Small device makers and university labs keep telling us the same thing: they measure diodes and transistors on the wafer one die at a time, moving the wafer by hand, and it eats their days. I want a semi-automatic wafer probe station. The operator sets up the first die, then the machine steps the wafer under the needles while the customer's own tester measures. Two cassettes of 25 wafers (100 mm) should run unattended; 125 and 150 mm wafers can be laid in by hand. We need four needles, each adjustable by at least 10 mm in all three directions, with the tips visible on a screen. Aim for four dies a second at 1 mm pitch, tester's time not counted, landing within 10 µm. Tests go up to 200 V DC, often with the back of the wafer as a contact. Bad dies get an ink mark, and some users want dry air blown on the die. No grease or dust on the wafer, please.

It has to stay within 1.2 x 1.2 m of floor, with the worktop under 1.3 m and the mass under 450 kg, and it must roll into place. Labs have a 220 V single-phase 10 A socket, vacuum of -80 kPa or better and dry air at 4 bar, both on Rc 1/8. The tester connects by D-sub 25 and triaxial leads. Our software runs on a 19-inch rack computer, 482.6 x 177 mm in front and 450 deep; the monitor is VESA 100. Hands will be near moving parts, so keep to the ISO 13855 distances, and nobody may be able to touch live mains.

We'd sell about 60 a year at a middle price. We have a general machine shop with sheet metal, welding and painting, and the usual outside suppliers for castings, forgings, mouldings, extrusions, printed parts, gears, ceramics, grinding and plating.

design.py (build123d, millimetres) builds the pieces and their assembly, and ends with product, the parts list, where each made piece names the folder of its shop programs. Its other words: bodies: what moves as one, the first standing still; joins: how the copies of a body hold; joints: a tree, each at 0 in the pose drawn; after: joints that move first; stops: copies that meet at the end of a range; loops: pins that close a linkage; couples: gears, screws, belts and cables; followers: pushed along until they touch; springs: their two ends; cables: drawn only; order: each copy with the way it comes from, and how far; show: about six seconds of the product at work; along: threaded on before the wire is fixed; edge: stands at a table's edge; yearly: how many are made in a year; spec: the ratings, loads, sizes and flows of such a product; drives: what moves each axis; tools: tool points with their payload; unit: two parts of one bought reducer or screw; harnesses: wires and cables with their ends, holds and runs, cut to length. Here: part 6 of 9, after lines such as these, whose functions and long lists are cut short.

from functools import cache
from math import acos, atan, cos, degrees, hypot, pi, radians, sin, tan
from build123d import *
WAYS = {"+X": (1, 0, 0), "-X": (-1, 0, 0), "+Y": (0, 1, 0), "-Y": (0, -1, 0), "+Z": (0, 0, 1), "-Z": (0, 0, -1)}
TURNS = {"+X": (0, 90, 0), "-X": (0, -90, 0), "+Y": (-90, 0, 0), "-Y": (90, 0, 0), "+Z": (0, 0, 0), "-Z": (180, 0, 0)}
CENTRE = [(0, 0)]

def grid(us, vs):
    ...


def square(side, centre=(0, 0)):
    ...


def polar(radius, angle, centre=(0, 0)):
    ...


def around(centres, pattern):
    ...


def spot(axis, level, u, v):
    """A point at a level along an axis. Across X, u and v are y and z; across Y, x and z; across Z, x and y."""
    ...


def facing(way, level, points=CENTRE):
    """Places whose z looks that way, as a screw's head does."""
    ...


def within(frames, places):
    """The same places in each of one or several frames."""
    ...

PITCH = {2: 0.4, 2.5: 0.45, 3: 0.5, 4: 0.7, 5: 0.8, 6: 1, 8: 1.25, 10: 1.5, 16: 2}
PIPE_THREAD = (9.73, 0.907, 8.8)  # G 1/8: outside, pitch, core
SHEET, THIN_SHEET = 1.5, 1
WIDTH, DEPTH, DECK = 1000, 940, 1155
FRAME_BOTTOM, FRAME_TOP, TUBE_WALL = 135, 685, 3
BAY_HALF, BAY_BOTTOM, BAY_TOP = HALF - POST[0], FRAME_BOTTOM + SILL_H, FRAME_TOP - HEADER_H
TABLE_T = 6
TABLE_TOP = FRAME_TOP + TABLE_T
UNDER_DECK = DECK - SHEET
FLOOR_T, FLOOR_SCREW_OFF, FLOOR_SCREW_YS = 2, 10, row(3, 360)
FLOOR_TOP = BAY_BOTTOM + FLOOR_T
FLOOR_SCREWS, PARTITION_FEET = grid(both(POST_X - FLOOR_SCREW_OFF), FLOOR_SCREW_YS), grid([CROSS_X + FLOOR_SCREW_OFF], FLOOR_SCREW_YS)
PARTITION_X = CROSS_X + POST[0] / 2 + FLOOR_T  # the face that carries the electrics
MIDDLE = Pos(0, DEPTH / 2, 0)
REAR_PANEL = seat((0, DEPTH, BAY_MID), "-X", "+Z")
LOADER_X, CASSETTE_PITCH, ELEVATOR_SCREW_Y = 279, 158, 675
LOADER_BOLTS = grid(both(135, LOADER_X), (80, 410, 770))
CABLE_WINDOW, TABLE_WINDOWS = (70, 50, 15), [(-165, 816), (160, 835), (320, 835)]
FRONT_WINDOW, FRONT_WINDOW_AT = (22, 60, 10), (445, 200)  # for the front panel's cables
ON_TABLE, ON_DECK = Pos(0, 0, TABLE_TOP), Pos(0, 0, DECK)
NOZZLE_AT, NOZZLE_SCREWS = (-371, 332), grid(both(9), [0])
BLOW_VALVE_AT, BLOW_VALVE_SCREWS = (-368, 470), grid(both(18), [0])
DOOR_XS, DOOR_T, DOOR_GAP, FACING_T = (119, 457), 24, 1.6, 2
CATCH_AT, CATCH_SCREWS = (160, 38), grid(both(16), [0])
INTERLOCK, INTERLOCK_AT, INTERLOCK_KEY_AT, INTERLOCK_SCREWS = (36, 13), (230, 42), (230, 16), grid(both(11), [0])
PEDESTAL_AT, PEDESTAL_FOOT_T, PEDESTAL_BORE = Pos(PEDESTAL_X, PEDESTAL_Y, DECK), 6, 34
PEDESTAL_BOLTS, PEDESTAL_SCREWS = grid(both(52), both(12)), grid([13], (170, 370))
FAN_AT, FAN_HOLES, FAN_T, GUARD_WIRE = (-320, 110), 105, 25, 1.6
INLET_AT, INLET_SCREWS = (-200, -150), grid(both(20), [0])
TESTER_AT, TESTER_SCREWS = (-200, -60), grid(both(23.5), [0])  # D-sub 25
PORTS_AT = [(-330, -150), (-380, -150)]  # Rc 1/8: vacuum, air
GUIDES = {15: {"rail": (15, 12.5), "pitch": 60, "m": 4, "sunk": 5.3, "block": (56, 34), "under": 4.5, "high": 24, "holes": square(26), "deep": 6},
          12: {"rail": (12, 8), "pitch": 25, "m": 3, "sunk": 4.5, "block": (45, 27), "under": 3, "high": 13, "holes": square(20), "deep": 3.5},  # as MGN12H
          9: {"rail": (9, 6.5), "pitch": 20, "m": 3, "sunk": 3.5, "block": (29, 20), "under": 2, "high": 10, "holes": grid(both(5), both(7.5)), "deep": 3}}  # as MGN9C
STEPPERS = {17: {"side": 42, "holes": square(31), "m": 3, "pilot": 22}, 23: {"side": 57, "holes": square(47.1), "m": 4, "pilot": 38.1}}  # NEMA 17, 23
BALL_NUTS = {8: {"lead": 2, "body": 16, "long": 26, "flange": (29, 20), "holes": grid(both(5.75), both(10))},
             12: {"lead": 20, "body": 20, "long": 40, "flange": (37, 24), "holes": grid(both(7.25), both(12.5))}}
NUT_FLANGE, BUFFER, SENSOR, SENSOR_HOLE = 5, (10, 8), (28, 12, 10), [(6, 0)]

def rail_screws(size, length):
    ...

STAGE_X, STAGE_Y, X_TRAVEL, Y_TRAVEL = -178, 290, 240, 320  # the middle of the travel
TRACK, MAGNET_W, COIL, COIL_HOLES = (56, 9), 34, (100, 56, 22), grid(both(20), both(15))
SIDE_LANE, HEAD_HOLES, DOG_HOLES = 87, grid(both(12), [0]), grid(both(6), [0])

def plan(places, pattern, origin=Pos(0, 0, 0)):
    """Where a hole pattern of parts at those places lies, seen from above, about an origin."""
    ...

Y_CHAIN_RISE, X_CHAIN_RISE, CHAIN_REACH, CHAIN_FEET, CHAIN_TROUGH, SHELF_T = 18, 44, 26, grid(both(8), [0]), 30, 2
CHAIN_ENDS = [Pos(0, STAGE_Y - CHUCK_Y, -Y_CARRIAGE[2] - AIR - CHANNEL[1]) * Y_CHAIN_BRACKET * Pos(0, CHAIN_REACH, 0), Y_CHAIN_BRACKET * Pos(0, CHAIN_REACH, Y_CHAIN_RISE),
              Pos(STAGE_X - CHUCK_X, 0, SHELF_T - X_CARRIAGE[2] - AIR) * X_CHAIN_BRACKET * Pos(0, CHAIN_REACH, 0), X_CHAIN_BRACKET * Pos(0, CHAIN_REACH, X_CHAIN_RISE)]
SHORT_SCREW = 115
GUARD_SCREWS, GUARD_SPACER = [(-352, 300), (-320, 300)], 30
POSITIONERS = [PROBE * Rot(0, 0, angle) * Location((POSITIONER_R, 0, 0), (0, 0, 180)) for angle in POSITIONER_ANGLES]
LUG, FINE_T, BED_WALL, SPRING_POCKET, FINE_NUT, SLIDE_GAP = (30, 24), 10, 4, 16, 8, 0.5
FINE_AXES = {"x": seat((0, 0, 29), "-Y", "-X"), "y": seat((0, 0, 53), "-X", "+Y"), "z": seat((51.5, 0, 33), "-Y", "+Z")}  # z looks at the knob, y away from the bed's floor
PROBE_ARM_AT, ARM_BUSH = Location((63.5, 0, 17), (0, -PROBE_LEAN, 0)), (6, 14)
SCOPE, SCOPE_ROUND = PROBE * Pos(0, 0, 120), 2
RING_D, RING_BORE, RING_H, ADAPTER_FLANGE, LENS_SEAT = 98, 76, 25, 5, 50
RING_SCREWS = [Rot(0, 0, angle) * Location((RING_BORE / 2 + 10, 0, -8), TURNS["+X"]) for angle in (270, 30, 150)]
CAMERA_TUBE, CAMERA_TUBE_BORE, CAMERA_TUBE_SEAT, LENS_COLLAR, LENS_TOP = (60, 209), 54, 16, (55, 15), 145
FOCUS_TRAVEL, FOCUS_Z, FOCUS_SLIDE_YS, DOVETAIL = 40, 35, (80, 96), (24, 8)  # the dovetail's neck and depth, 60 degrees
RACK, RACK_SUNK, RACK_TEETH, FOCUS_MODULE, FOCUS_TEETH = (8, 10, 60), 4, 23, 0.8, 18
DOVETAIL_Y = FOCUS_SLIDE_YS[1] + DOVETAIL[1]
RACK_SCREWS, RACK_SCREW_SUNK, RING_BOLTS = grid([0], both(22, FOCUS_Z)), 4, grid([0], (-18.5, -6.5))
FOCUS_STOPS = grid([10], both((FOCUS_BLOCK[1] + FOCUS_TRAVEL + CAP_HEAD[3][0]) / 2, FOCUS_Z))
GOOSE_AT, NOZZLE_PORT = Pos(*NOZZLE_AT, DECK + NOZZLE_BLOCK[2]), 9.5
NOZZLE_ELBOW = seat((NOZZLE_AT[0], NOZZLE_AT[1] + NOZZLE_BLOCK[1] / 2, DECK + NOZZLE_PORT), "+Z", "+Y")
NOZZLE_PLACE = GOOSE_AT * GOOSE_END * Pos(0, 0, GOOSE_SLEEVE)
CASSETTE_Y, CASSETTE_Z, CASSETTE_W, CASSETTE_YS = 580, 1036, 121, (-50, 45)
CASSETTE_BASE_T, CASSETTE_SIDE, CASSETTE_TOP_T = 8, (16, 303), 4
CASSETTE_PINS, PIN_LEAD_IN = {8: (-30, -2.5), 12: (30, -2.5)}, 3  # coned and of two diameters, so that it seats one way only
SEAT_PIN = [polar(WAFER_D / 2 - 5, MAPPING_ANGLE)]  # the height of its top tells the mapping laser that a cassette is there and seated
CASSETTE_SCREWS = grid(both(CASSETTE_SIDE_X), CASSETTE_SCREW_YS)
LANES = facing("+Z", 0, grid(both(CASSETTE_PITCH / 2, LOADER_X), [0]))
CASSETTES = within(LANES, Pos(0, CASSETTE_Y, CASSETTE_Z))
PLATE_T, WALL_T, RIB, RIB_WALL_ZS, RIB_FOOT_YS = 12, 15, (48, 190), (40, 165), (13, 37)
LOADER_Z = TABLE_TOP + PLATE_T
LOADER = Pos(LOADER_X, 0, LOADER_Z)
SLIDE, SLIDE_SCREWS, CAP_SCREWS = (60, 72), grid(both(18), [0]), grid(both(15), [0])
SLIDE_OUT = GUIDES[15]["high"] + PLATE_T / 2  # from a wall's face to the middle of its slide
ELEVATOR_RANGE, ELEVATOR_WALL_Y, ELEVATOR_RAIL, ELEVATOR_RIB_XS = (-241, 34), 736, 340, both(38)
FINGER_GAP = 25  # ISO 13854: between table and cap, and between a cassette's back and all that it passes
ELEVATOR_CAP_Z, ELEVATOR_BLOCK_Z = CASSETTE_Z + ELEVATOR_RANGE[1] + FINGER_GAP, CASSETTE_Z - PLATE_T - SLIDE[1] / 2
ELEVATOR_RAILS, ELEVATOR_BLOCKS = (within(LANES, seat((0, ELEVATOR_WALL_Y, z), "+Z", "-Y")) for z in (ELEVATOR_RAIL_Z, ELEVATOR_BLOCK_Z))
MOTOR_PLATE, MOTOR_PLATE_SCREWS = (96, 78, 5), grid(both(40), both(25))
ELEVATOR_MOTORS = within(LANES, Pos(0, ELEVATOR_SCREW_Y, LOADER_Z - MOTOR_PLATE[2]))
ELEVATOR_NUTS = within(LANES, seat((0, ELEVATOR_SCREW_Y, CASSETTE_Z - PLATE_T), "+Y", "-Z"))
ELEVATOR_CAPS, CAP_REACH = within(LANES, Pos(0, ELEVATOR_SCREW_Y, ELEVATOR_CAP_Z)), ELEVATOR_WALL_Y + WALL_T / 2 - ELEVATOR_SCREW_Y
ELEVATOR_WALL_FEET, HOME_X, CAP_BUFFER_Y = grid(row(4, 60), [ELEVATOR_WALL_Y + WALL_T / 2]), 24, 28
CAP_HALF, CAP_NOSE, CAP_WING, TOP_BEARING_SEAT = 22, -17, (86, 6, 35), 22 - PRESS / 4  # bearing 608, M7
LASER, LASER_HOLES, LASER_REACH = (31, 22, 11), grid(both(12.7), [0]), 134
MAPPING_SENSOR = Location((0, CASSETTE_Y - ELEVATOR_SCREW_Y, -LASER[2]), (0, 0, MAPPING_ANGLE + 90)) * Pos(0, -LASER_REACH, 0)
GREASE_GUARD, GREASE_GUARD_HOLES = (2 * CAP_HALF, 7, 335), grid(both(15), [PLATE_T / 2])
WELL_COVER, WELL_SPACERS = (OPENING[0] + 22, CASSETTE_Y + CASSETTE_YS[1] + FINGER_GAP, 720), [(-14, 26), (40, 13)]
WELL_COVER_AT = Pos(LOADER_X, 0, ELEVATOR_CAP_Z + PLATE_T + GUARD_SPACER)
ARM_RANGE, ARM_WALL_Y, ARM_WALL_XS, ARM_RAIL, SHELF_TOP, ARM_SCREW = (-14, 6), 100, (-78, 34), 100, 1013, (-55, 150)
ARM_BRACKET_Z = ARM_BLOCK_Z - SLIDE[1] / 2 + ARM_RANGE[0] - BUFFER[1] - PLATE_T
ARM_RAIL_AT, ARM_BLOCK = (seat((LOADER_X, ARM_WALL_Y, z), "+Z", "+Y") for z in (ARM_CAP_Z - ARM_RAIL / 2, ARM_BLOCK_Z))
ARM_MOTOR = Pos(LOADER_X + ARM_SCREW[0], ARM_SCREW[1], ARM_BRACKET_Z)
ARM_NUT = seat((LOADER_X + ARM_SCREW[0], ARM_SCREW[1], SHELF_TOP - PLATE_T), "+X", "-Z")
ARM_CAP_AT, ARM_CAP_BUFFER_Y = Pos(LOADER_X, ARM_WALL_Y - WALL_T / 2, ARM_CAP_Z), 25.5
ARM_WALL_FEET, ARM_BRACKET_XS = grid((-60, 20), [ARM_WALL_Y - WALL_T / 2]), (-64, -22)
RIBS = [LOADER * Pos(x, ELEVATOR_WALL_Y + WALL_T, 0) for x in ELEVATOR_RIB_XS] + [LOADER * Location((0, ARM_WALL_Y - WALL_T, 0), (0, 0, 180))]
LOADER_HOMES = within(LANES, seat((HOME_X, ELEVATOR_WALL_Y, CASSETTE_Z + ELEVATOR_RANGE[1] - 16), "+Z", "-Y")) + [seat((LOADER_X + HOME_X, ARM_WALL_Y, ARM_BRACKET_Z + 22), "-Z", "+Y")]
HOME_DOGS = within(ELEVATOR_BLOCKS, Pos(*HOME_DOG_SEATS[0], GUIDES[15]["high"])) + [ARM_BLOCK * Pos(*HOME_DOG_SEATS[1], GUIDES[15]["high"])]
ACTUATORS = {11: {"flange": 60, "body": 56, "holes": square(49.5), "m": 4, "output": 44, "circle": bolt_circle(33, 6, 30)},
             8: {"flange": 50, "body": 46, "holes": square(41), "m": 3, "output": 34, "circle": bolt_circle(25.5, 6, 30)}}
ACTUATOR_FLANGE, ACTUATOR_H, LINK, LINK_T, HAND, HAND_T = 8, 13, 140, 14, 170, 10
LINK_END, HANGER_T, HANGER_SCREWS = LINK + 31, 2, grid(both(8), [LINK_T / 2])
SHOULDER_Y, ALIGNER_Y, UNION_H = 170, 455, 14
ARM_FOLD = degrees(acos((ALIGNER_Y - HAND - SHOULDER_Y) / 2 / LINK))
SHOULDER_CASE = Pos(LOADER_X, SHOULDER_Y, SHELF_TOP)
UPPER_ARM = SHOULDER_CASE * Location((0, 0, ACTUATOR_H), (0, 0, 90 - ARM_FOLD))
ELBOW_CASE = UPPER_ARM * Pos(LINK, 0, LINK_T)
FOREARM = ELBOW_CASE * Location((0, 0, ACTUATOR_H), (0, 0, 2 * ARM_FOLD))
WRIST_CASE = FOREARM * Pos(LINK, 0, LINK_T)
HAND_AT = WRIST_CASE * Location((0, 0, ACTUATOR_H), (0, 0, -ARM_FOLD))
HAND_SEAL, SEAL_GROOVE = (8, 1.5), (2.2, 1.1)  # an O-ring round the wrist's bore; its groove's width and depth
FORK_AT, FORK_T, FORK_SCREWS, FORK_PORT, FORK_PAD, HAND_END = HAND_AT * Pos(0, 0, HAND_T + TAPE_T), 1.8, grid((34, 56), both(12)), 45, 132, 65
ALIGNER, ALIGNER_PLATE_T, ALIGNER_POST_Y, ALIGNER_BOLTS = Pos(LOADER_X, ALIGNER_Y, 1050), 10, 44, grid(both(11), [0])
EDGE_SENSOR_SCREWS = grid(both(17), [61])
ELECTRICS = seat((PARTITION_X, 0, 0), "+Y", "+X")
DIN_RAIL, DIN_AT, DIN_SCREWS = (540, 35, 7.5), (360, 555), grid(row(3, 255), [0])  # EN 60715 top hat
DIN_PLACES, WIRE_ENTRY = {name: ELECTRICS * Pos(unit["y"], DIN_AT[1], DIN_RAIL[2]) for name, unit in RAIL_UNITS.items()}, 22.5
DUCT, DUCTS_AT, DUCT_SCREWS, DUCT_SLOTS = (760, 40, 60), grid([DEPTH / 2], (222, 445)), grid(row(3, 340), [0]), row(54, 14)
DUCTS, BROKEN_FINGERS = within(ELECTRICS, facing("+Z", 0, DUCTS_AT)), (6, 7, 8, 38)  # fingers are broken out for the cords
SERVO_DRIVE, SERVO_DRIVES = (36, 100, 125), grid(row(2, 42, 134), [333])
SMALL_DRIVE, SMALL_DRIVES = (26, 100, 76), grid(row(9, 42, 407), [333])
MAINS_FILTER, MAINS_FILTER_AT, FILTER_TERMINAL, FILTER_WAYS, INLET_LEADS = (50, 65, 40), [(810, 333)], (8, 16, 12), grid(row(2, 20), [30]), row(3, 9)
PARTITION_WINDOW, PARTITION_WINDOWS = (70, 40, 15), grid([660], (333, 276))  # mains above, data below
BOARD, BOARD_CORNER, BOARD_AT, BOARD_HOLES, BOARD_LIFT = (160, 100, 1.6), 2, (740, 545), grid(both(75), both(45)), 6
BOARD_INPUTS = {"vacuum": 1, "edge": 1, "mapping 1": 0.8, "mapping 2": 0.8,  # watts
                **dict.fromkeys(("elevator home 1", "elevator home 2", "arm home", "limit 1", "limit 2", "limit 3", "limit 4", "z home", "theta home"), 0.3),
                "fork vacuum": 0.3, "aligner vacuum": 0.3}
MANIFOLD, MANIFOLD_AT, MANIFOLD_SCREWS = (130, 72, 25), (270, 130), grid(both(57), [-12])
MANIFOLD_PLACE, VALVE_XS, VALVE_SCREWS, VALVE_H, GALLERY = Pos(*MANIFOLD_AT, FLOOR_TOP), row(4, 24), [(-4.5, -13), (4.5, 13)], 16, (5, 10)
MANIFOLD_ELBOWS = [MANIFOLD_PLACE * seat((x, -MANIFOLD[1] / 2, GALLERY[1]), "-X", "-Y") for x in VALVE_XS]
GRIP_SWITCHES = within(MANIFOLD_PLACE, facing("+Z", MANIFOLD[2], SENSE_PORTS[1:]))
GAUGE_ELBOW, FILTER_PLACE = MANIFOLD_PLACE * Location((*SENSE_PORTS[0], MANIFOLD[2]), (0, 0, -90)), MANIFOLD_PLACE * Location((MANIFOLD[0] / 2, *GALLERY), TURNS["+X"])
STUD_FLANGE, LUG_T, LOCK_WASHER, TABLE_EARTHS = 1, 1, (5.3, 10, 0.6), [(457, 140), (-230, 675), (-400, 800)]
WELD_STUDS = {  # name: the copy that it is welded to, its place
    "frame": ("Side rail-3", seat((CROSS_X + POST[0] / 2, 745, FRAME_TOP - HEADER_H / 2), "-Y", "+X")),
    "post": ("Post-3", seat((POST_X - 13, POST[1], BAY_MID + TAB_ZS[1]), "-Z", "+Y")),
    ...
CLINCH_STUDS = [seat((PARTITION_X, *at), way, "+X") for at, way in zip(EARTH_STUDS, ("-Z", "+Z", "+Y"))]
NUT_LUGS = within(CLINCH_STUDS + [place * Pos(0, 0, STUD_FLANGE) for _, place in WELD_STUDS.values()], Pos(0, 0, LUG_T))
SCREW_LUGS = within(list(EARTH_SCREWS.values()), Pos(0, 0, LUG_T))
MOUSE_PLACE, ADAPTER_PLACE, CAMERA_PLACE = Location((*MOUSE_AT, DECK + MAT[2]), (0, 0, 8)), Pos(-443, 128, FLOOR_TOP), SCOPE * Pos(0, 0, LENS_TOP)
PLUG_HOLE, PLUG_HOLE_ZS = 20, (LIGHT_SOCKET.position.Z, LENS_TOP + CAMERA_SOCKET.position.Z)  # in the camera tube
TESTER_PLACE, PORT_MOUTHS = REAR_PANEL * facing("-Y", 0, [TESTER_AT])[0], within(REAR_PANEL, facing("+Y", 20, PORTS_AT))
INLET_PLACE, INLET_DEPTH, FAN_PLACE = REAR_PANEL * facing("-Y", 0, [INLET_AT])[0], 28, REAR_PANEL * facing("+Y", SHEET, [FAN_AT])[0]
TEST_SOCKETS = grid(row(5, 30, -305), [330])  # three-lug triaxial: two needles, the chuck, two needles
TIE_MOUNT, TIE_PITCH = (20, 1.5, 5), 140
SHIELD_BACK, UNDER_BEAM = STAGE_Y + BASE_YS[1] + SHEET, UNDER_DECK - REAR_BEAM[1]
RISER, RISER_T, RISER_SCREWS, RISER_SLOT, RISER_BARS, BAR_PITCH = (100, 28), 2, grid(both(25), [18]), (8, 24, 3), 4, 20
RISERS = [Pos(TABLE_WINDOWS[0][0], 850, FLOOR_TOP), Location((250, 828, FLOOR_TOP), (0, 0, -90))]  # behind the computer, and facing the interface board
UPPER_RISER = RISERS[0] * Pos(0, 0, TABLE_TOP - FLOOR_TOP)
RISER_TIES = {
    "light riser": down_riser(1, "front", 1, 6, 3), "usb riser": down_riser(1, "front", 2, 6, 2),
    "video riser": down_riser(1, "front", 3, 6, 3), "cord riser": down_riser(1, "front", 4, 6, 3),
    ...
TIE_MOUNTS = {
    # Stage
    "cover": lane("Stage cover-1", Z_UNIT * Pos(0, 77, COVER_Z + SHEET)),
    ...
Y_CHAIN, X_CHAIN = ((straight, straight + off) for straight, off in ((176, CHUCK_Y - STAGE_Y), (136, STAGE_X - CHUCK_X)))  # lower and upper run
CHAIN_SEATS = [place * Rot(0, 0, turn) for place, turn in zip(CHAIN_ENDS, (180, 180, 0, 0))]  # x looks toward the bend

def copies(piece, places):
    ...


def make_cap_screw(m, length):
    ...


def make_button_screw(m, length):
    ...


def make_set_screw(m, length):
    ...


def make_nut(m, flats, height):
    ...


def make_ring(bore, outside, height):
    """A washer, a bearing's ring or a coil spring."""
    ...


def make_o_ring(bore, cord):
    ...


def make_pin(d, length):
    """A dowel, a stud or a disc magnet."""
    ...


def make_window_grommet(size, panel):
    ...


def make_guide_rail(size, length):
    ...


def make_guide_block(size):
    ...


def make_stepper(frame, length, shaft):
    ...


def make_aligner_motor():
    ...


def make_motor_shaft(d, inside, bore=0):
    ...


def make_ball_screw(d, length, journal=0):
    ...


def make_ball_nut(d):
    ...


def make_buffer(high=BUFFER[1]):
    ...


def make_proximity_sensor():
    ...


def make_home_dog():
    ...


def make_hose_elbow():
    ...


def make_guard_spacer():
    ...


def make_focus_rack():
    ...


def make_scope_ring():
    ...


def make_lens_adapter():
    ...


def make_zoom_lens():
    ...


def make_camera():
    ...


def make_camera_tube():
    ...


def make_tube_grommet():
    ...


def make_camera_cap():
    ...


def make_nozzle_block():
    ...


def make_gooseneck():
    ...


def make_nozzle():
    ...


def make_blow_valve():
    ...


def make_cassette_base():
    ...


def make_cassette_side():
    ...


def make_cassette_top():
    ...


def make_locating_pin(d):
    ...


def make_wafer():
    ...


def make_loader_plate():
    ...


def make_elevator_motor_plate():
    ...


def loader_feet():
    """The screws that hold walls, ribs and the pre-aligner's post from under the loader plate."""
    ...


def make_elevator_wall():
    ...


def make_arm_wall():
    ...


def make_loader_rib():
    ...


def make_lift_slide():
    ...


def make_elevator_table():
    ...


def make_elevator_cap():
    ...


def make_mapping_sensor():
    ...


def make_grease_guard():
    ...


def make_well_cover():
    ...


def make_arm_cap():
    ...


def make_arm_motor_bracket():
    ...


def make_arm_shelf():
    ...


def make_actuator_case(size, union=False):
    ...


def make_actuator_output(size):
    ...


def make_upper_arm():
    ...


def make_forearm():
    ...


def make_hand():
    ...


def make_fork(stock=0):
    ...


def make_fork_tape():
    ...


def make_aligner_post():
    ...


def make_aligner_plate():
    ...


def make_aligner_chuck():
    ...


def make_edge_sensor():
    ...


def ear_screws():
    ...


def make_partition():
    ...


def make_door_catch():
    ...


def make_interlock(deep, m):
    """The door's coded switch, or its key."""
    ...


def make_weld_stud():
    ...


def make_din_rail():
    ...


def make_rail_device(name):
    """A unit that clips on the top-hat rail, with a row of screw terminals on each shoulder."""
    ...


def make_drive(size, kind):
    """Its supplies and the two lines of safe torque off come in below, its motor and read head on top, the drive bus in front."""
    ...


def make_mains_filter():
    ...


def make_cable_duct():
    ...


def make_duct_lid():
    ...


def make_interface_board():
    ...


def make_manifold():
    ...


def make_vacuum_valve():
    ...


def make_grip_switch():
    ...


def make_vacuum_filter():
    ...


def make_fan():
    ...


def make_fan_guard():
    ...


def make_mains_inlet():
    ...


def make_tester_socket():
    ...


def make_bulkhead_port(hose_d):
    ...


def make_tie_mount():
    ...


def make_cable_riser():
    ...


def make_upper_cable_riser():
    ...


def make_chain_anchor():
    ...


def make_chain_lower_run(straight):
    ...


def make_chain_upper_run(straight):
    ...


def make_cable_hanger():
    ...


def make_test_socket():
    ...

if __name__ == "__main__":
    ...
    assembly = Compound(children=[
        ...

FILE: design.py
        SCOPE * Pos(0, DOVETAIL_Y - RACK_SUNK, FOCUS_Z) * make_focus_rack(),  # Focus rack-1
        *copies(make_cap_screw(3, 20), within(SCOPE, facing("-Y", FOCUS_SLIDE_YS[0] + RACK_SCREW_SUNK, RACK_SCREWS))),  # Rack screw
        *copies(make_cap_screw(3, 6), within(SCOPE, facing("+Y", DOVETAIL_Y, FOCUS_STOPS))),  # Focus stop screw
        SCOPE * make_scope_ring(),  # Scope ring-1
        *copies(make_cap_screw(4, 25), within(SCOPE, facing("+Y", DOVETAIL_Y - 7, RING_BOLTS))),  # Ring bolt
        *copies(make_set_screw(4, 10), within(SCOPE, RING_SCREWS)),  # Ring screw
        SCOPE * make_lens_adapter(),  # Lens adapter-1
        SCOPE * Location((0, LENS_SEAT / 2 + 10, -12), TURNS["+Y"]) * make_set_screw(4, 10),  # Ring screw-4
        SCOPE * make_zoom_lens(),  # Zoom lens-1
        CAMERA_PLACE * make_camera(),  # Camera-1
        SCOPE * Pos(0, 0, ADAPTER_FLANGE) * make_camera_tube(),  # Camera tube-1
        SCOPE * Pos(0, 0, ADAPTER_FLANGE + CAMERA_TUBE[1] - 3) * make_camera_cap(),  # Camera cap-1
        *copies(make_tube_grommet(), [SCOPE * Pos(0, 0, z) for z in PLUG_HOLE_ZS]),  # Tube grommet
        SCOPE * Location((0, LENS_COLLAR[0] / 2 + 3, ADAPTER_FLANGE + 8), TURNS["+Y"]) * make_set_screw(3, 3),  # Camera tube screw-1
        # Blow nozzle
        Pos(*NOZZLE_AT, DECK) * make_nozzle_block(),  # Nozzle block-1
        NOZZLE_ELBOW * make_hose_elbow(),  # Nozzle elbow-1
        GOOSE_AT * make_gooseneck(),  # Gooseneck-1
        NOZZLE_PLACE * make_nozzle(),  # Nozzle-1
        Pos(*BLOW_VALVE_AT, DECK) * make_blow_valve(),  # Blow valve-1
        *copies(make_button_screw(4, 8), facing("-Z", UNDER_DECK, around([NOZZLE_AT], NOZZLE_SCREWS) + around([BLOW_VALVE_AT], BLOW_VALVE_SCREWS))),  # Panel screw
        # Loader frame and elevators
        LOADER * make_loader_plate(),  # Loader plate-1
        *copies(make_cap_screw(6, 20), facing("+Z", LOADER_Z, LOADER_BOLTS)),  # Loader bolt
        *copies(make_cap_screw(5, 16), within(LOADER, facing("-Z", 5.5 - PLATE_T, loader_feet()))),  # Loader foot screw
        LOADER * Pos(0, ELEVATOR_WALL_Y + WALL_T / 2, 0) * make_elevator_wall(),  # Elevator wall-1
        LOADER * Pos(0, ARM_WALL_Y - WALL_T / 2, 0) * make_arm_wall(),  # Arm wall-1
        *copies(make_loader_rib(), RIBS),  # Loader rib
        *copies(make_cap_screw(5, 20), within(RIBS, facing("-Y", 5.5 - WALL_T, grid([0], RIB_WALL_ZS)))),  # Rib screw
        *copies(make_guide_rail(15, ELEVATOR_RAIL), ELEVATOR_RAILS),  # Elevator rail
        *copies(make_cap_screw(4, 16), within(ELEVATOR_RAILS, rail_screws(15, ELEVATOR_RAIL))),  # Loader rail screw
        ARM_RAIL_AT * make_guide_rail(15, ARM_RAIL),  # Arm rail-1
        *copies(make_cap_screw(4, 16), within(ARM_RAIL_AT, rail_screws(15, ARM_RAIL))),  # Loader rail screw
        *copies(make_guide_block(15), [*ELEVATOR_BLOCKS, ARM_BLOCK]),  # Loader block
        *copies(make_lift_slide(), within([*ELEVATOR_BLOCKS, ARM_BLOCK], Pos(0, 0, GUIDES[15]["high"]))),  # Lift slide
        *copies(make_cap_screw(4, 12), within([*ELEVATOR_BLOCKS, ARM_BLOCK], facing("+Z", GUIDES[15]["high"] + PLATE_T - 5, GUIDES[15]["holes"]))),  # Loader block screw
        *copies(make_cap_screw(4, 16), within([*ELEVATOR_BLOCKS, ARM_BLOCK], facing("+X", SLIDE[1] / 2 + PLATE_T - 4.5, around([(0, SLIDE_OUT)], SLIDE_SCREWS)))),  # Lift slide screw
        *copies(make_home_dog(), HOME_DOGS),  # Home dog
        *copies(make_cap_screw(3, 16), within(HOME_DOGS, facing("+Z", PLATE_T - 3.5, DOG_HOLES))),  # Home dog screw
        *copies(make_proximity_sensor(), LOADER_HOMES),  # Loader home sensor
        *copies(make_cap_screw(3, 12), within(LOADER_HOMES, facing("+Z", 6, SENSOR_HOLE))),  # Limit sensor screw
        *copies(make_buffer(), within(LANES, Pos(0, ELEVATOR_WALL_Y - SLIDE_OUT, LOADER_Z)) + [Pos(LOADER_X, ARM_WALL_Y + SLIDE_OUT, ARM_BRACKET_Z + PLATE_T)]),  # Lower buffer
        *copies(make_buffer(FINGER_GAP), within(ELEVATOR_CAPS, facing("-Z", 0, [(0, CAP_BUFFER_Y)]))),  # Upper buffer
        *copies(make_buffer(), within(ARM_CAP_AT, facing("-Z", 0, [(0, ARM_CAP_BUFFER_Y)]))),  # Axis buffer
        *copies(make_stepper(23, 95, 12), ELEVATOR_MOTORS),  # Elevator motor
        *copies(make_ball_screw(12, ELEVATOR_CAP_Z + PLATE_T - 8 - LOADER_Z + MOTOR_PLATE[2], 8), ELEVATOR_MOTORS),  # Elevator ball screw
        *copies(make_ball_nut(12), ELEVATOR_NUTS),  # Elevator ball nut
        *copies(make_elevator_motor_plate(), ELEVATOR_MOTORS),  # Elevator motor plate
        *copies(make_cap_screw(4, 10), within(ELEVATOR_MOTORS, facing("+Z", MOTOR_PLATE[2], STEPPERS[23]["holes"]))),  # Elevator motor screw
        *copies(make_cap_screw(4, 10), within(ELEVATOR_MOTORS, facing("+Z", MOTOR_PLATE[2], MOTOR_PLATE_SCREWS))),  # Elevator motor screw
        *copies(make_cap_screw(3, 12), within(ELEVATOR_NUTS, facing("+Z", NUT_FLANGE, BALL_NUTS[12]["holes"]))),  # Elevator nut screw
        *copies(make_elevator_table(), CASSETTES),  # Elevator table
        *copies(make_locating_pin(8), within(CASSETTES, Pos(*CASSETTE_PINS[8]))),  # Small cassette pin
        *copies(make_locating_pin(12), within(CASSETTES, Pos(*CASSETTE_PINS[12]))),  # Large cassette pin
        *copies(make_elevator_cap(), ELEVATOR_CAPS),  # Elevator cap
        ARM_CAP_AT * make_arm_cap(),  # Arm cap-1
        *copies(make_cap_screw(4, 16), within(within(ELEVATOR_CAPS, Pos(0, CAP_REACH, 0)) + [ARM_CAP_AT], facing("+Z", PLATE_T - 4.5, CAP_SCREWS))),  # Cap screw
        *copies(make_ring(12.6, 22, 7), within(ELEVATOR_CAPS, Pos(0, 0, PLATE_T - 8))),  # Top bearing outer
        *copies(make_ring(8, 12.5, 7), within(ELEVATOR_CAPS, Pos(0, 0, PLATE_T - 8))),  # Top bearing inner
        *copies(make_mapping_sensor(), within(ELEVATOR_CAPS, MAPPING_SENSOR)),  # Mapping sensor
        *copies(make_button_screw(3, 20), within(within(ELEVATOR_CAPS, MAPPING_SENSOR), facing("-Z", 0, LASER_HOLES))),  # Mapping sensor screw
        *copies(make_grease_guard(), within(ELEVATOR_CAPS, Pos(0, CAP_NOSE, 0))),  # Grease guard
        *copies(make_button_screw(3, 8), within(ELEVATOR_CAPS, facing("-Y", CAP_NOSE - THIN_SHEET, GREASE_GUARD_HOLES))),  # Fixing screw
        *copies(make_guard_spacer(), within(ELEVATOR_CAPS, facing("+Z", PLATE_T, WELL_SPACERS))),  # Guard spacer
        WELL_COVER_AT * make_well_cover(),  # Well cover-1
        *copies(make_button_screw(4, 8), within(ELEVATOR_CAPS, facing("+Z", PLATE_T + GUARD_SPACER + SHEET, WELL_SPACERS))),  # Shield screw
        # Cassettes
        *copies(make_cassette_base(), CASSETTES),  # Cassette base
        *copies(make_pin(5, 20), within(CASSETTES, facing("+Z", 2, SEAT_PIN))),  # Seat pin
        *copies(make_cassette_side(), within(CASSETTES, [Location((0, 0, CASSETTE_BASE_T + CASSETTE_SIDE[1] / 2), (0, turn, 0)) for turn in (0, 180)])),  # Cassette side
        *copies(make_cassette_top(), within(CASSETTES, Pos(0, 0, CASSETTE_BASE_T + CASSETTE_SIDE[1]))),  # Cassette top
        *copies(make_cap_screw(4, 12), within(CASSETTES, facing("-Z", 4.5, CASSETTE_SCREWS))),  # Cassette base screw
        *copies(make_button_screw(4, 12), within(CASSETTES, facing("+Z", CASSETTE_BASE_T + CASSETTE_SIDE[1] + CASSETTE_TOP_T, CASSETTE_SCREWS))),  # Cassette top screw
        # Arm and pre-aligner
        ARM_MOTOR * make_arm_motor_bracket(),  # Arm motor bracket-1
        *copies(make_cap_screw(5, 25), within(Pos(LOADER_X, 0, ARM_BRACKET_Z), facing("-Y", ARM_WALL_Y - WALL_T, grid(ARM_BRACKET_XS, [PLATE_T / 2])))),  # Arm bracket screw
        ARM_MOTOR * make_stepper(17, 48, 8),  # Arm motor-1
        ARM_MOTOR * make_ball_screw(8, SHORT_SCREW),  # Arm ball screw-1
        ARM_NUT * make_ball_nut(8),  # Arm ball nut-1
        *copies(make_cap_screw(3, 12), within(ARM_MOTOR, facing("+Z", PLATE_T - 4, STEPPERS[17]["holes"]))),  # Arm motor screw
        *copies(make_cap_screw(3, 12), within(ARM_NUT, facing("+Z", NUT_FLANGE, BALL_NUTS[8]["holes"]))),  # Arm nut screw
        SHOULDER_CASE * make_arm_shelf(),  # Arm shelf-1
        SHOULDER_CASE * make_actuator_case(11),  # Shoulder case-1
        UPPER_ARM * Pos(0, 0, -ACTUATOR_H) * make_actuator_output(11),  # Shoulder output-1
        *copies(make_cap_screw(4, 16), within(SHOULDER_CASE, facing("+Z", ACTUATOR_FLANGE, ACTUATORS[11]["holes"]))),  # Shoulder screw
        UPPER_ARM * make_upper_arm(),  # Upper arm-1
        *copies(make_cap_screw(4, 16), within(UPPER_ARM, facing("+Z", LINK_T - 4.5, ACTUATORS[11]["circle"]))),  # Shoulder screw
        ELBOW_CASE * make_actuator_case(8),  # Joint case-1
        WRIST_CASE * make_actuator_case(8, union=True),  # Wrist case-1
        FOREARM * Pos(0, 0, -ACTUATOR_H) * make_actuator_output(8),  # Joint output-1
        HAND_AT * Pos(0, 0, -ACTUATOR_H) * make_actuator_output(8),  # Wrist output-1
        HAND_AT * Pos(0, 0, SEAL_GROOVE[1] / 2) * make_o_ring(*HAND_SEAL),  # Hand seal-1
        *copies(make_cap_screw(3, 16), within([ELBOW_CASE, WRIST_CASE], facing("+Z", ACTUATOR_FLANGE, ACTUATORS[8]["holes"]))),  # Joint case screw
        FOREARM * make_forearm(),  # Forearm-1
        *copies(make_cap_screw(3, 16), within(FOREARM, facing("+Z", LINK_T - 4.5, ACTUATORS[8]["circle"]))),  # Joint case screw
        HAND_AT * make_hand(),  # Hand-1
        *copies(make_cap_screw(3, 12), within(HAND_AT, facing("+Z", HAND_T - 4, ACTUATORS[8]["circle"]))),  # Hand screw
        HAND_AT * Location((HAND_END - 1, 0, HAND_T / 2), TURNS["+X"]) * make_set_screw(3, 4),  # Hand plug-1
        FORK_AT * make_fork(),  # Fork-1
        FORK_AT * make_fork_tape(),  # Fork tape-1
        *copies(make_button_screw(3, 8), within(FORK_AT, facing("+Z", FORK_T, FORK_SCREWS))),  # Fork screw
        FORK_AT * Pos(HAND, 0, FORK_T) * make_wafer(),  # Wafer-1
        LOADER * Pos(0, ALIGNER_Y + ALIGNER_POST_Y, 0) * make_aligner_post(),  # Aligner post-1
        ALIGNER * make_aligner_plate(),  # Aligner plate-1
        *copies(make_cap_screw(5, 16), within(ALIGNER, facing("+Z", ALIGNER_PLATE_T - 5.5, around([(0, ALIGNER_POST_Y)], ALIGNER_BOLTS)))),  # Aligner plate screw
        ALIGNER * make_aligner_motor(),  # Aligner motor-1
        ALIGNER * make_motor_shaft(8, 48, 4),  # Aligner shaft-1
        *copies(make_cap_screw(3, 10), within(ALIGNER, facing("+Z", ALIGNER_PLATE_T - 4, STEPPERS[17]["holes"]))),  # Aligner motor screw
        ALIGNER * Pos(0, 0, 24) * make_aligner_chuck(),  # Aligner chuck-1
        ALIGNER * Location((8.5, 0, 18), TURNS["+X"]) * make_set_screw(3, 5),  # Aligner chuck screw-1
        ALIGNER * Pos(0, 0, ALIGNER_PLATE_T) * make_edge_sensor(),  # Edge sensor-1
        *copies(make_cap_screw(3, 10), within(ALIGNER, facing("+Z", ALIGNER_PLATE_T + 4, EDGE_SENSOR_SCREWS))),  # Edge sensor screw
        # Electrics and vacuum set
        Pos(PARTITION_X, 0, FLOOR_TOP) * make_partition(),  # Partition-1
        *copies(make_button_screw(4, 10), within(MIDDLE, facing("+Z", FLOOR_TOP + FLOOR_T, PARTITION_FEET))),  # Partition foot screw
        *copies(make_button_screw(4, 8), within(MIDDLE, facing("-Z", BAY_TOP - FLOOR_T, PARTITION_FEET))),  # Panel screw
        Pos(*CATCH_AT, BAY_TOP) * make_door_catch(),  # Door catch-1
        *copies(make_button_screw(3, 10), facing("-Z", BAY_TOP - 6, around([CATCH_AT], CATCH_SCREWS))),  # Catch screw
        ELECTRICS * Pos(*DIN_AT, 0) * make_din_rail(),  # DIN rail-1
        *copies(make_button_screw(4, 8), facing("+X", PARTITION_X + 1, around([DIN_AT], DIN_SCREWS))),  # Panel screw
        DIN_PLACES["Breaker"] * make_rail_device("Breaker"),  # Breaker-1
        DIN_PLACES["Contactor"] * make_rail_device("Contactor"),  # Contactor-1
        DIN_PLACES["Safety relay"] * make_rail_device("Safety relay"),  # Safety relay-1
        DIN_PLACES["Control supply"] * make_rail_device("Control supply"),  # Control supply-1
        DIN_PLACES["Drive supply"] * make_rail_device("Drive supply"),  # Drive supply-1
        DIN_PLACES["Terminal strip"] * make_rail_device("Terminal strip"),  # Terminal strip-1
        *copies(make_cable_duct(), DUCTS),  # Cable duct
        *copies(make_duct_lid(), DUCTS),  # Duct lid
        *copies(make_button_screw(4, 8), facing("+X", PARTITION_X + 2, around(DUCTS_AT, DUCT_SCREWS))),  # Panel screw
        *copies(make_drive(SERVO_DRIVE, "Servo drive"), within(ELECTRICS, facing("+Z", 0, SERVO_DRIVES))),  # Servo drive
        *copies(make_drive(SMALL_DRIVE, "Small drive"), within(ELECTRICS, facing("+Z", 0, SMALL_DRIVES))),  # Small drive
        ELECTRICS * Pos(*MAINS_FILTER_AT[0], 0) * make_mains_filter(),  # Mains filter-1
        *copies(make_button_screw(4, 8), facing("+X", PARTITION_X + 2, ear_screws())),  # Panel screw
        *copies(make_pin(5, 15), within(CLINCH_STUDS, Pos(0, 0, -FLOOR_T))),  # Earth stud
        *copies(make_weld_stud(), [place for _, place in WELD_STUDS.values()]),  # Earth weld stud
        *copies(make_ring(*LOCK_WASHER), NUT_LUGS + SCREW_LUGS + within(PEDESTAL_AT, facing("+Z", PEDESTAL_FOOT_T, PEDESTAL_BOLTS))),  # Earth lock washer
        *copies(make_cap_screw(5, 10), within(SCREW_LUGS, Pos(0, 0, LOCK_WASHER[2]))),  # Earth screw
        *copies(make_nut(5, 8, 4.7), within(NUT_LUGS, Location((0, 0, LOCK_WASHER[2]), (0, 0, 30)))),  # Earth nut
        Pos(*INTERLOCK_AT, BAY_TOP) * make_interlock(26, 4),  # Door switch-1
        *copies(make_button_screw(4, 20), facing("-Z", BAY_TOP - INTERLOCK[1], around([INTERLOCK_AT], INTERLOCK_SCREWS))),  # Door switch screw
        Pos(*INTERLOCK_KEY_AT, BAY_TOP - DOOR_GAP - SHEET) * make_interlock(13, 3),  # Door switch key-1
        *copies(make_pin(3, 18), facing("-Z", BAY_TOP - DOOR_GAP, around([INTERLOCK_KEY_AT], INTERLOCK_SCREWS))),  # Key stud
        *copies(make_nut(3, 5.5, 2.4), facing("-Z", BAY_TOP - DOOR_GAP - SHEET - INTERLOCK[1], around([INTERLOCK_KEY_AT], INTERLOCK_SCREWS))),  # Key nut
        *copies(make_window_grommet(CABLE_WINDOW, TABLE_T), facing("+Z", TABLE_TOP, TABLE_WINDOWS)),  # Table grommet
        Pos(*FRONT_WINDOW_AT, TABLE_TOP) * make_window_grommet(FRONT_WINDOW, TABLE_T),  # Front grommet-1
        *copies(make_window_grommet(PARTITION_WINDOW, FLOOR_T), within(ELECTRICS, facing("+Z", 0, PARTITION_WINDOWS))),  # Partition grommet
        *copies(make_ring(3, 4.2, FLOOR_T + BOARD_LIFT), facing("+X", PARTITION_X - FLOOR_T, around([BOARD_AT], BOARD_HOLES))),  # Board standoff
        ELECTRICS * Pos(*BOARD_AT, BOARD_LIFT) * make_interface_board(),  # Interface board-1
        *copies(make_button_screw(3, 6), facing("+X", PARTITION_X + BOARD_LIFT + BOARD[2], around([BOARD_AT], BOARD_HOLES))),  # Board screw
        MANIFOLD_PLACE * make_manifold(),  # Manifold-1
        *copies(make_cap_screw(4, 30), within(MANIFOLD_PLACE, facing("+Z", MANIFOLD[2], MANIFOLD_SCREWS))),  # Manifold screw
        *copies(make_vacuum_valve(), within(MANIFOLD_PLACE, facing("+Z", MANIFOLD[2], grid(VALVE_XS, [0])))),  # Vacuum valve
        *copies(make_cap_screw(3, 20), within(MANIFOLD_PLACE, facing("+Z", MANIFOLD[2] + VALVE_H, around(grid(VALVE_XS, [0]), VALVE_SCREWS)))),  # Valve screw

        *copies(make_hose_elbow(), [*MANIFOLD_ELBOWS, GAUGE_ELBOW]),  # Manifold elbow
        *copies(make_grip_switch(), GRIP_SWITCHES),  # Grip sensor
        FILTER_PLACE * make_vacuum_filter(),  # Vacuum filter-1
        FAN_PLACE * make_fan(),  # Fan-1
        FAN_PLACE * Pos(0, 0, FAN_T) * make_fan_guard(),  # Fan guard-1
        *copies(make_button_screw(4, 35), within(REAR_PANEL, facing("-Y", 0, square(FAN_HOLES, FAN_AT)))),  # Fan screw
        *copies(make_nut(4, 7, 3.2), within(REAR_PANEL, facing("+Y", SHEET + FAN_T + GUARD_WIRE, square(FAN_HOLES, FAN_AT)))),  # Fan nut
        INLET_PLACE * make_mains_inlet(),  # Mains inlet-1
        TESTER_PLACE * make_tester_socket(),  # Tester socket-1
        *copies(make_button_screw(3, 6), within(REAR_PANEL, facing("-Y", -3, around([INLET_AT], INLET_SCREWS)) + facing("-Y", -1, around([TESTER_AT], TESTER_SCREWS)))),  # Socket screw
        REAR_PANEL * facing("-Y", 0, PORTS_AT)[0] * make_bulkhead_port(6),  # Vacuum port-1
        REAR_PANEL * facing("-Y", 0, PORTS_AT)[1] * make_bulkhead_port(4),  # Air port-1
        *copies(make_nut(14, 17, 4), within(REAR_PANEL, facing("+Y", SHEET, PORTS_AT))),  # Bulkhead nut
        # Sockets and tie mounts
        *copies(make_tie_mount(), [place for mounted in TIE_MOUNTS.values() for place in mounted["places"]]),  # Tie mount
        *copies(make_cable_riser(), RISERS),  # Cable riser
        UPPER_RISER * make_upper_cable_riser(),  # Upper cable riser-1
        *copies(make_button_screw(4, 8), facing("+Z", FLOOR_TOP + RISER_T, plan(RISERS, RISER_SCREWS))),  # Riser screw
        *copies(make_button_screw(4, 8), facing("-Z", FRAME_TOP - RISER_T, plan(RISERS[1], RISER_SCREWS))),  # Riser screw
        *copies(make_button_screw(4, 8), facing("-Z", UNDER_BEAM - RISER_T, plan(UPPER_RISER, RISER_SCREWS))),  # Riser screw
        *copies(make_button_screw(4, 16), facing("+Z", TABLE_TOP + RISER_T, plan(UPPER_RISER, RISER_SCREWS))),  # Riser bolt
        *copies(make_nut(4, 7, 3.2), facing("-Z", FRAME_TOP - RISER_T, plan(RISERS[0], RISER_SCREWS))),  # Riser nut
        *copies(make_chain_anchor(), CHAIN_ENDS),  # Chain anchor
        CHAIN_SEATS[0] * make_chain_lower_run(Y_CHAIN[0]),  # Y energy chain-1
        CHAIN_SEATS[1] * make_chain_upper_run(Y_CHAIN[1]),  # Y chain upper run-1
        CHAIN_SEATS[2] * make_chain_lower_run(X_CHAIN[0]),  # X energy chain-1
        CHAIN_SEATS[3] * make_chain_upper_run(X_CHAIN[1]),  # X chain upper run-1
        *copies(make_button_screw(3, 6), within(CHAIN_ENDS, facing("+Z", TIE_MOUNT[1], CHAIN_FEET))),  # Anchor screw
        UPPER_ARM * make_cable_hanger(),  # Cable hanger-1
        *copies(make_button_screw(3, 6), within(UPPER_ARM, facing("+X", LINK_END + HANGER_T, HANGER_SCREWS))),  # Hanger screw
        *copies(make_test_socket(), within(ON_TABLE, facing("+Y", DEPTH, TEST_SOCKETS))),  # Test socket
        *copies(make_nut(12.7, 16, 2.5), within(ON_TABLE, facing("-Y", DEPTH - SHEET, TEST_SOCKETS))),  # Test socket nut
    ])


# ---- The product

WHITE, BLUE, BLACK = "#dcdad6 paint", "#6c74a0 paint", "#1e2023 paint"
BLACK_ANODISED, BLACK_PLASTIC, PEEK_BROWN = "black anodised", "#222427 plastic", "#b8a888 plastic"
STEEL, DC01, ALU, STAINLESS = "mild steel S235", "steel DC01", "aluminium 6061-T6", "stainless steel 303"


def made(folder, material, finish, **more):
    return {"folder": folder, "material": material, "finish": finish, **more}


def standard(name, **more):
    return {"bought": name, **more}


def bought(name, material, finish, grams, threads=(), **more):
    return {"bought": name, "material": material, "finish": finish, "grams": grams, **({"threads": threads} if threads else {}), **more}


def tapped(m, axis, span, points=CENTRE, pitch=None, male=False):
    return [{"male": male, "d": m, "pitch": pitch or PITCH[m], "from": spot(axis, span[0], *p), "to": spot(axis, span[1], *p)} for p in points]


def threaded(m, span, points=CENTRE, pitch=None):
    return tapped(m, "Z", span, points, pitch, male=True)


def units(count):
    return range(1, count + 1)


def every(name, count, unit=1, after=0):
    """The copies of a piece; where like units have so many each, those of one unit. after: so many are used elsewhere first."""
    return [f"{name}-{after + (unit - 1) * count + i}" for i in units(count)]


# One screw holds all panels and what sits on them; so many go to each.
PANEL_SCREWS = {"lower left": 4, "lower right": 4, "lower rear": 4, "upper left": 6, "upper right": 6, "upper rear": 6, "deck left": 5, "deck right": 5, "deck rear": 4,
                "way cover": 2, "deck fittings": 4, "partition": 3, "rail": 3, "ducts": 6, "drives": 24}


def panel_screws(*uses):
    owners = [use for use, count in PANEL_SCREWS.items() for _ in units(count)]
    return [f"Panel screw-{k}" for k, use in enumerate(owners, 1) if use in uses]


def joined(how, host, *names):
    return [[name, host, how] for name in names]


def point(frame, *local):
    return [round(v, 4) for v in (frame * Pos(*local)).position]


def way_in(frame, way):
    return [round(v, 6) for v in (frame * Pos(WAYS[way])).position - frame.position]


def put(way, travel, *names):
    return {"put": list(names), "from": WAYS[way] if isinstance(way, str) else way, "travel": travel}


def led(path, *names):
    return {"put": list(names), "path": path}


def first(*names):
    return {"put": list(names)}


def group(name, *steps):
    return {"group": name, "steps": list(steps)}


def joint(name, kind, on, moves, at, axis, span=None, **more):
    return {"name": name, "type": kind, "on": on, "moves": moves, "at": at, "axis": WAYS[axis] if isinstance(axis, str) else axis,
            **({"range": span} if span else {}), **more}


def stop(name, at, *between):
    return {"joint": name, "at": at, "between": list(between)}


# On an uneven floor two casters across a diagonal carry nearly all: 200 kg each.
CASTER, FOOT = "heavy-duty swivel caster 75 with brake, polyurethane on an iron hub, 250 kg", "levelling foot 70, M16 x 110"
DISPLAY = "17-inch monitor 220 V 25 W, VESA 100"
TOWER = "signal tower 50, three tiers with buzzer, 24 V 5 W"
START, STOP = "push button head 22, green, spring return", "emergency stop head 22, mushroom 40, twist to release"
VACUUM_SWITCH = "digital vacuum switch 0 to -101 kPa, 24 V 1 W"

def guide_rail(size, length):
    return bought(f"linear guide rail {size} x {length}", "steel", "steel", round(length * {15: 1.25, 12: 0.65, 9: 0.38}[size]))


def guide_block(size):
    guide = GUIDES[size]
    return bought(f"linear guide block {size}, preloaded", "steel", "steel", {15: 150, 12: 54, 9: 16}[size],
                  tapped(guide["m"], "Z", (guide["high"], guide["high"] - guide["deep"]), guide["holes"]))


def bulkhead_port(hose_d):
    threads = threaded(14, (0, -20), pitch=1) + tapped(PIPE_THREAD[0], "Z", (10, 1), pitch=PIPE_THREAD[1])
    return bought(f"bulkhead fitting Rc 1/8 to hose {hose_d}", "brass", "nickel", 28, threads)


def stepper(name, frame, grams):
    return bought(name, "steel", BLACK, grams, tapped(STEPPERS[frame]["m"], "Z", (0, -6), STEPPERS[frame]["holes"]))


END_BUFFER = bought("stop buffer 10 x 8, M4 stud", "steel", "black rubber", 3, threaded(4, (0, -7)))
PROXIMITY = bought("flat inductive sensor 24 V 0.3 W", "PBT-GF30", BLACK_PLASTIC, 8)
LINEAR_COIL = bought("flat linear motor coil with scrapers, 100 N at 2.5 A, peak 300 N, 48 V 100 W", "steel", BLACK, 650, tapped(4, "Z", (0, -7), COIL_HOLES))
HOSE_ELBOW = bought("push-in swivel elbow M5 for hose 4", "PBT-GF30", "#e4e4e2 plastic", 4, threaded(5, (0, -3.5)))
Z_DRIVE = "closed-loop stepper motor NEMA 17, 0.4 N m, 48 V 20 W, with ball screw 8 x 2"
THETA_DRIVE = "stepper motor NEMA 17, 0.9 deg, 0.25 N m, 48 V 10 W"
ROLLER_RING = "crossed-roller bearing 20 x 70 x 12 with mounting holes"

def fine_thread(axis):
    mouth = LUG[0] / 2 - SPRING_POCKET
    return [{"male": False, "d": 3, "pitch": PITCH[3], "from": point(FINE_AXES[axis], 0, 0, mouth), "to": point(FINE_AXES[axis], 0, 0, mouth - FINE_NUT)}]


# The twelve positioner slides: number, positioner, axis, the body that it runs on, and its place.
FINE_SLIDES = [(3 * (k - 1) + i, k, axis, on, place * FINE_AXES[axis]) for k, place in enumerate(POSITIONERS, 1)
               for i, (axis, on) in enumerate((("x", "frame"), ("y", f"probe {k} x"), ("z", f"probe {k} y")), 1)]
FINE_BEDS = {"x": "Positioner base", "y": "Positioner x slide", "z": "Positioner y slide"}


def on_bed(n):
    return [f"Fine rail-{n}", *every("Fine guide screw", 2, n), f"Fine stop pin-{n}", f"Fine spring-{n}"]


def on_slide(n):
    return [f"Fine block-{n}", *every("Fine guide screw", 4, n, after=24)]


def positioner_steps(k):
    arm = POSITIONERS[k - 1] * PROBE_ARM_AT
    steps = [first(f"Positioner base-{k}"), put("-Z", 10, f"Positioner magnet-{k}")]
    for n, _, axis, _, place in FINE_SLIDES[3 * k - 3:3 * k]:
        off, knob = way_in(place, "+Y"), way_in(place, "+Z")
        steps += [put(off, 25, f"Fine rail-{n}"), put(off, 15, *every("Fine guide screw", 2, n)), put(way_in(place, "-Z"), 45, f"Fine block-{n}"),
                  put(off, 15, f"Fine stop pin-{n}"), put(knob, 45, f"Fine screw-{n}"), put(way_in(place, "-X"), 25, f"Fine screw clip-{n}"),
                  group(f"slide {n}", first(f"Positioner {axis} slide-{k}"), put(knob, 20, f"Fine spring-{n}")),
                  put(way_in(place, "-Z"), 45, f"@slide {n}"), put(off, 15, *every("Fine guide screw", 4, n, after=24))]
    return steps + [put(way_in(arm, "-Z"), 20, f"Probe arm bush-{k}"), put(way_in(arm, "-Z"), 30, f"Probe arm-{k}"), put(way_in(arm, "+Y"), 8, f"Probe arm screw-{k}"),
                    put(way_in(arm, "-Z"), 12, f"Needle-{k}"), put(way_in(arm, "-X"), 6, f"Needle screw-{k}")]


ELEVATOR_DRIVE = "closed-loop stepper motor NEMA 23 with spring-applied brake, 0.5 N m, 48 V 20 W, with ball screw 12 x 20"
ALIGNER_DRIVE = "hollow-shaft stepper motor NEMA 17 with vacuum union, 0.3 N m, 48 V 10 W"
ACTUATOR_NAMES = {11: "hollow strain wave actuator size 11, 100:1, 4 N m, 48 V 20 W", 8: "hollow strain wave actuator size 8, 100:1, 2 N m, 48 V 10 W"}
WRIST_DRIVE = "hollow strain wave actuator size 8 with sealed rotary vacuum union for hose 4, 100:1, 2 N m, 48 V 10 W"


def cassette_pins(k):
    return [f"Small cassette pin-{k}", f"Large cassette pin-{k}"]


def actuator_output(name, size, grams):
    return bought(name, "steel", "steel", grams, tapped(ACTUATORS[size]["m"], "Z", (ACTUATOR_H, ACTUATOR_H - 8), ACTUATORS[size]["circle"]))


def arm_at(x, y, heading=90):
    """The arm's joint values that bring the wafer's centre to x, y with the fork pointing at the heading."""
    u, v = polar(-HAND, heading, (x - LOADER_X, y - SHOULDER_Y))
    fold = degrees(acos(hypot(u, v) / 2 / LINK)) - ARM_FOLD
    shoulder = degrees(acos(u / hypot(u, v))) - 90 - fold
    return {"shoulder": round(shoulder, 2), "elbow": round(2 * fold, 2), "wrist": round(heading - 90 - shoulder - 2 * fold, 2)}


def move(seconds, *values):
    return {"move": {name: value for part in values for name, value in part.items()}, "seconds": seconds}


LEFT_LANE, HANDOVER = LOADER_X - CASSETTE_PITCH / 2, (STAGE_X + X_TRAVEL / 2, ALIGNER_Y - HAND)
MIDDLE_SLOT = FORK_AT.position.Z + FORK_T - (CASSETTE_Z + CASSETTE_BASE_T + CASSETTE_SIDE[1] / 2)  # an elevator's value with slot 13 at the fork

ENERGY_CHAIN = "energy chain 21 x 21, R40, with end brackets"
PANEL_WIRED = "Terminal strip-1"  # the partition is wired on the bench
MAINS, SWITCHED = {"L": "1.5 mm2 brown", "N": "1.5 mm2 blue"}, {"L drives": "1.5 mm2 black", "N drives": "1.5 mm2 blue"}
EARTH, CONTROL = {"PE": "1.5 mm2 green-yellow"}, {"+24V": "0.75 mm2 red", "0V": "0.75 mm2 white"}
DRIVE_POWER, TORQUE_OFF = {"+48V": "1 mm2 violet", "0V": "1 mm2 white"}, {"STO A": "0.5 mm2 orange", "STO B": "0.5 mm2 pink"}
CORD = {"L": "brown", "N": "blue", "PE": "green-yellow"}
LOADER_SENSORS, STAGE_SENSORS, GRIP_SENSORS = list(BOARD_INPUTS)[1:7], list(BOARD_INPUTS)[7:13], list(BOARD_INPUTS)[13:]


def end(on, by, place, **more):
    """A cable's end at a place whose z looks the way the cable leaves."""
    return {"on": on, "by": by, "at": point(place, 0, 0, 0), "out": way_in(place, "+Z"), "row": way_in(place, "+X"), **more}


def mounts(*names):
    """The tie mounts of those lanes."""
    owners = [name for name, mounted in TIE_MOUNTS.items() for _ in mounted["places"]]
    return [f"Tie mount-{k}" for k, name in enumerate(owners, 1) if name in names]


def stick(*names):
    """The steps that put tie mounts on; those in a duct or under a plate come from farther off."""
    ways = [way_in(TIE_MOUNTS[name]["places"][0], "+Z") for name in names]
    return [put(way, 70 if "duct" in name else 50 if way[2] < 0 else 10, *mounts(name)) for name, way in zip(names, ways)]


def tied(copy, place, lift):
    return {"tie": copy, "at": point(place, 0, 0, lift), "along": way_in(place, "+X")}


def ties(bundles, aside=0):
    """The holds of each lane, for a bundle of that diameter, which may lie off the middle; where a lane has several, they are numbered."""
    holds = {}
    for name, d in bundles.items():
        places = (TIE_MOUNTS | RISER_TIES)[name]["places"]
        for k, place in enumerate(places, 1):
            copy, bridge = (mounts(name)[k - 1], TIE_MOUNT[2]) if name in TIE_MOUNTS else (RISER_TIES[name]["host"], 0)
            holds[f"{name} {k}" if len(places) > 1 else name] = tied(copy, place * Pos(0, aside, 0), bridge + d / 2)
    return holds


def along(name, start=1, finish=None):
    """A run's stretch from tie to tie of a lane."""
    mounted = (TIE_MOUNTS | RISER_TIES)[name]
    return [step for k in range(start, (finish or len(mounted["places"])) + 1) for step in (mounted["pitch"] + 0.5, f"{name} {k}")][1:]


def anchor(k, bundle):
    return tied(f"Chain anchor-{k}", CHAIN_SEATS[k - 1], TIE_MOUNT[2] + bundle / 2)


def bundled(*via):
    return {"via": list(via), "cover": "ties"}


def lead(on, frame, at, way):
    return end(on, "lead", frame * Location(at, TURNS[way]))
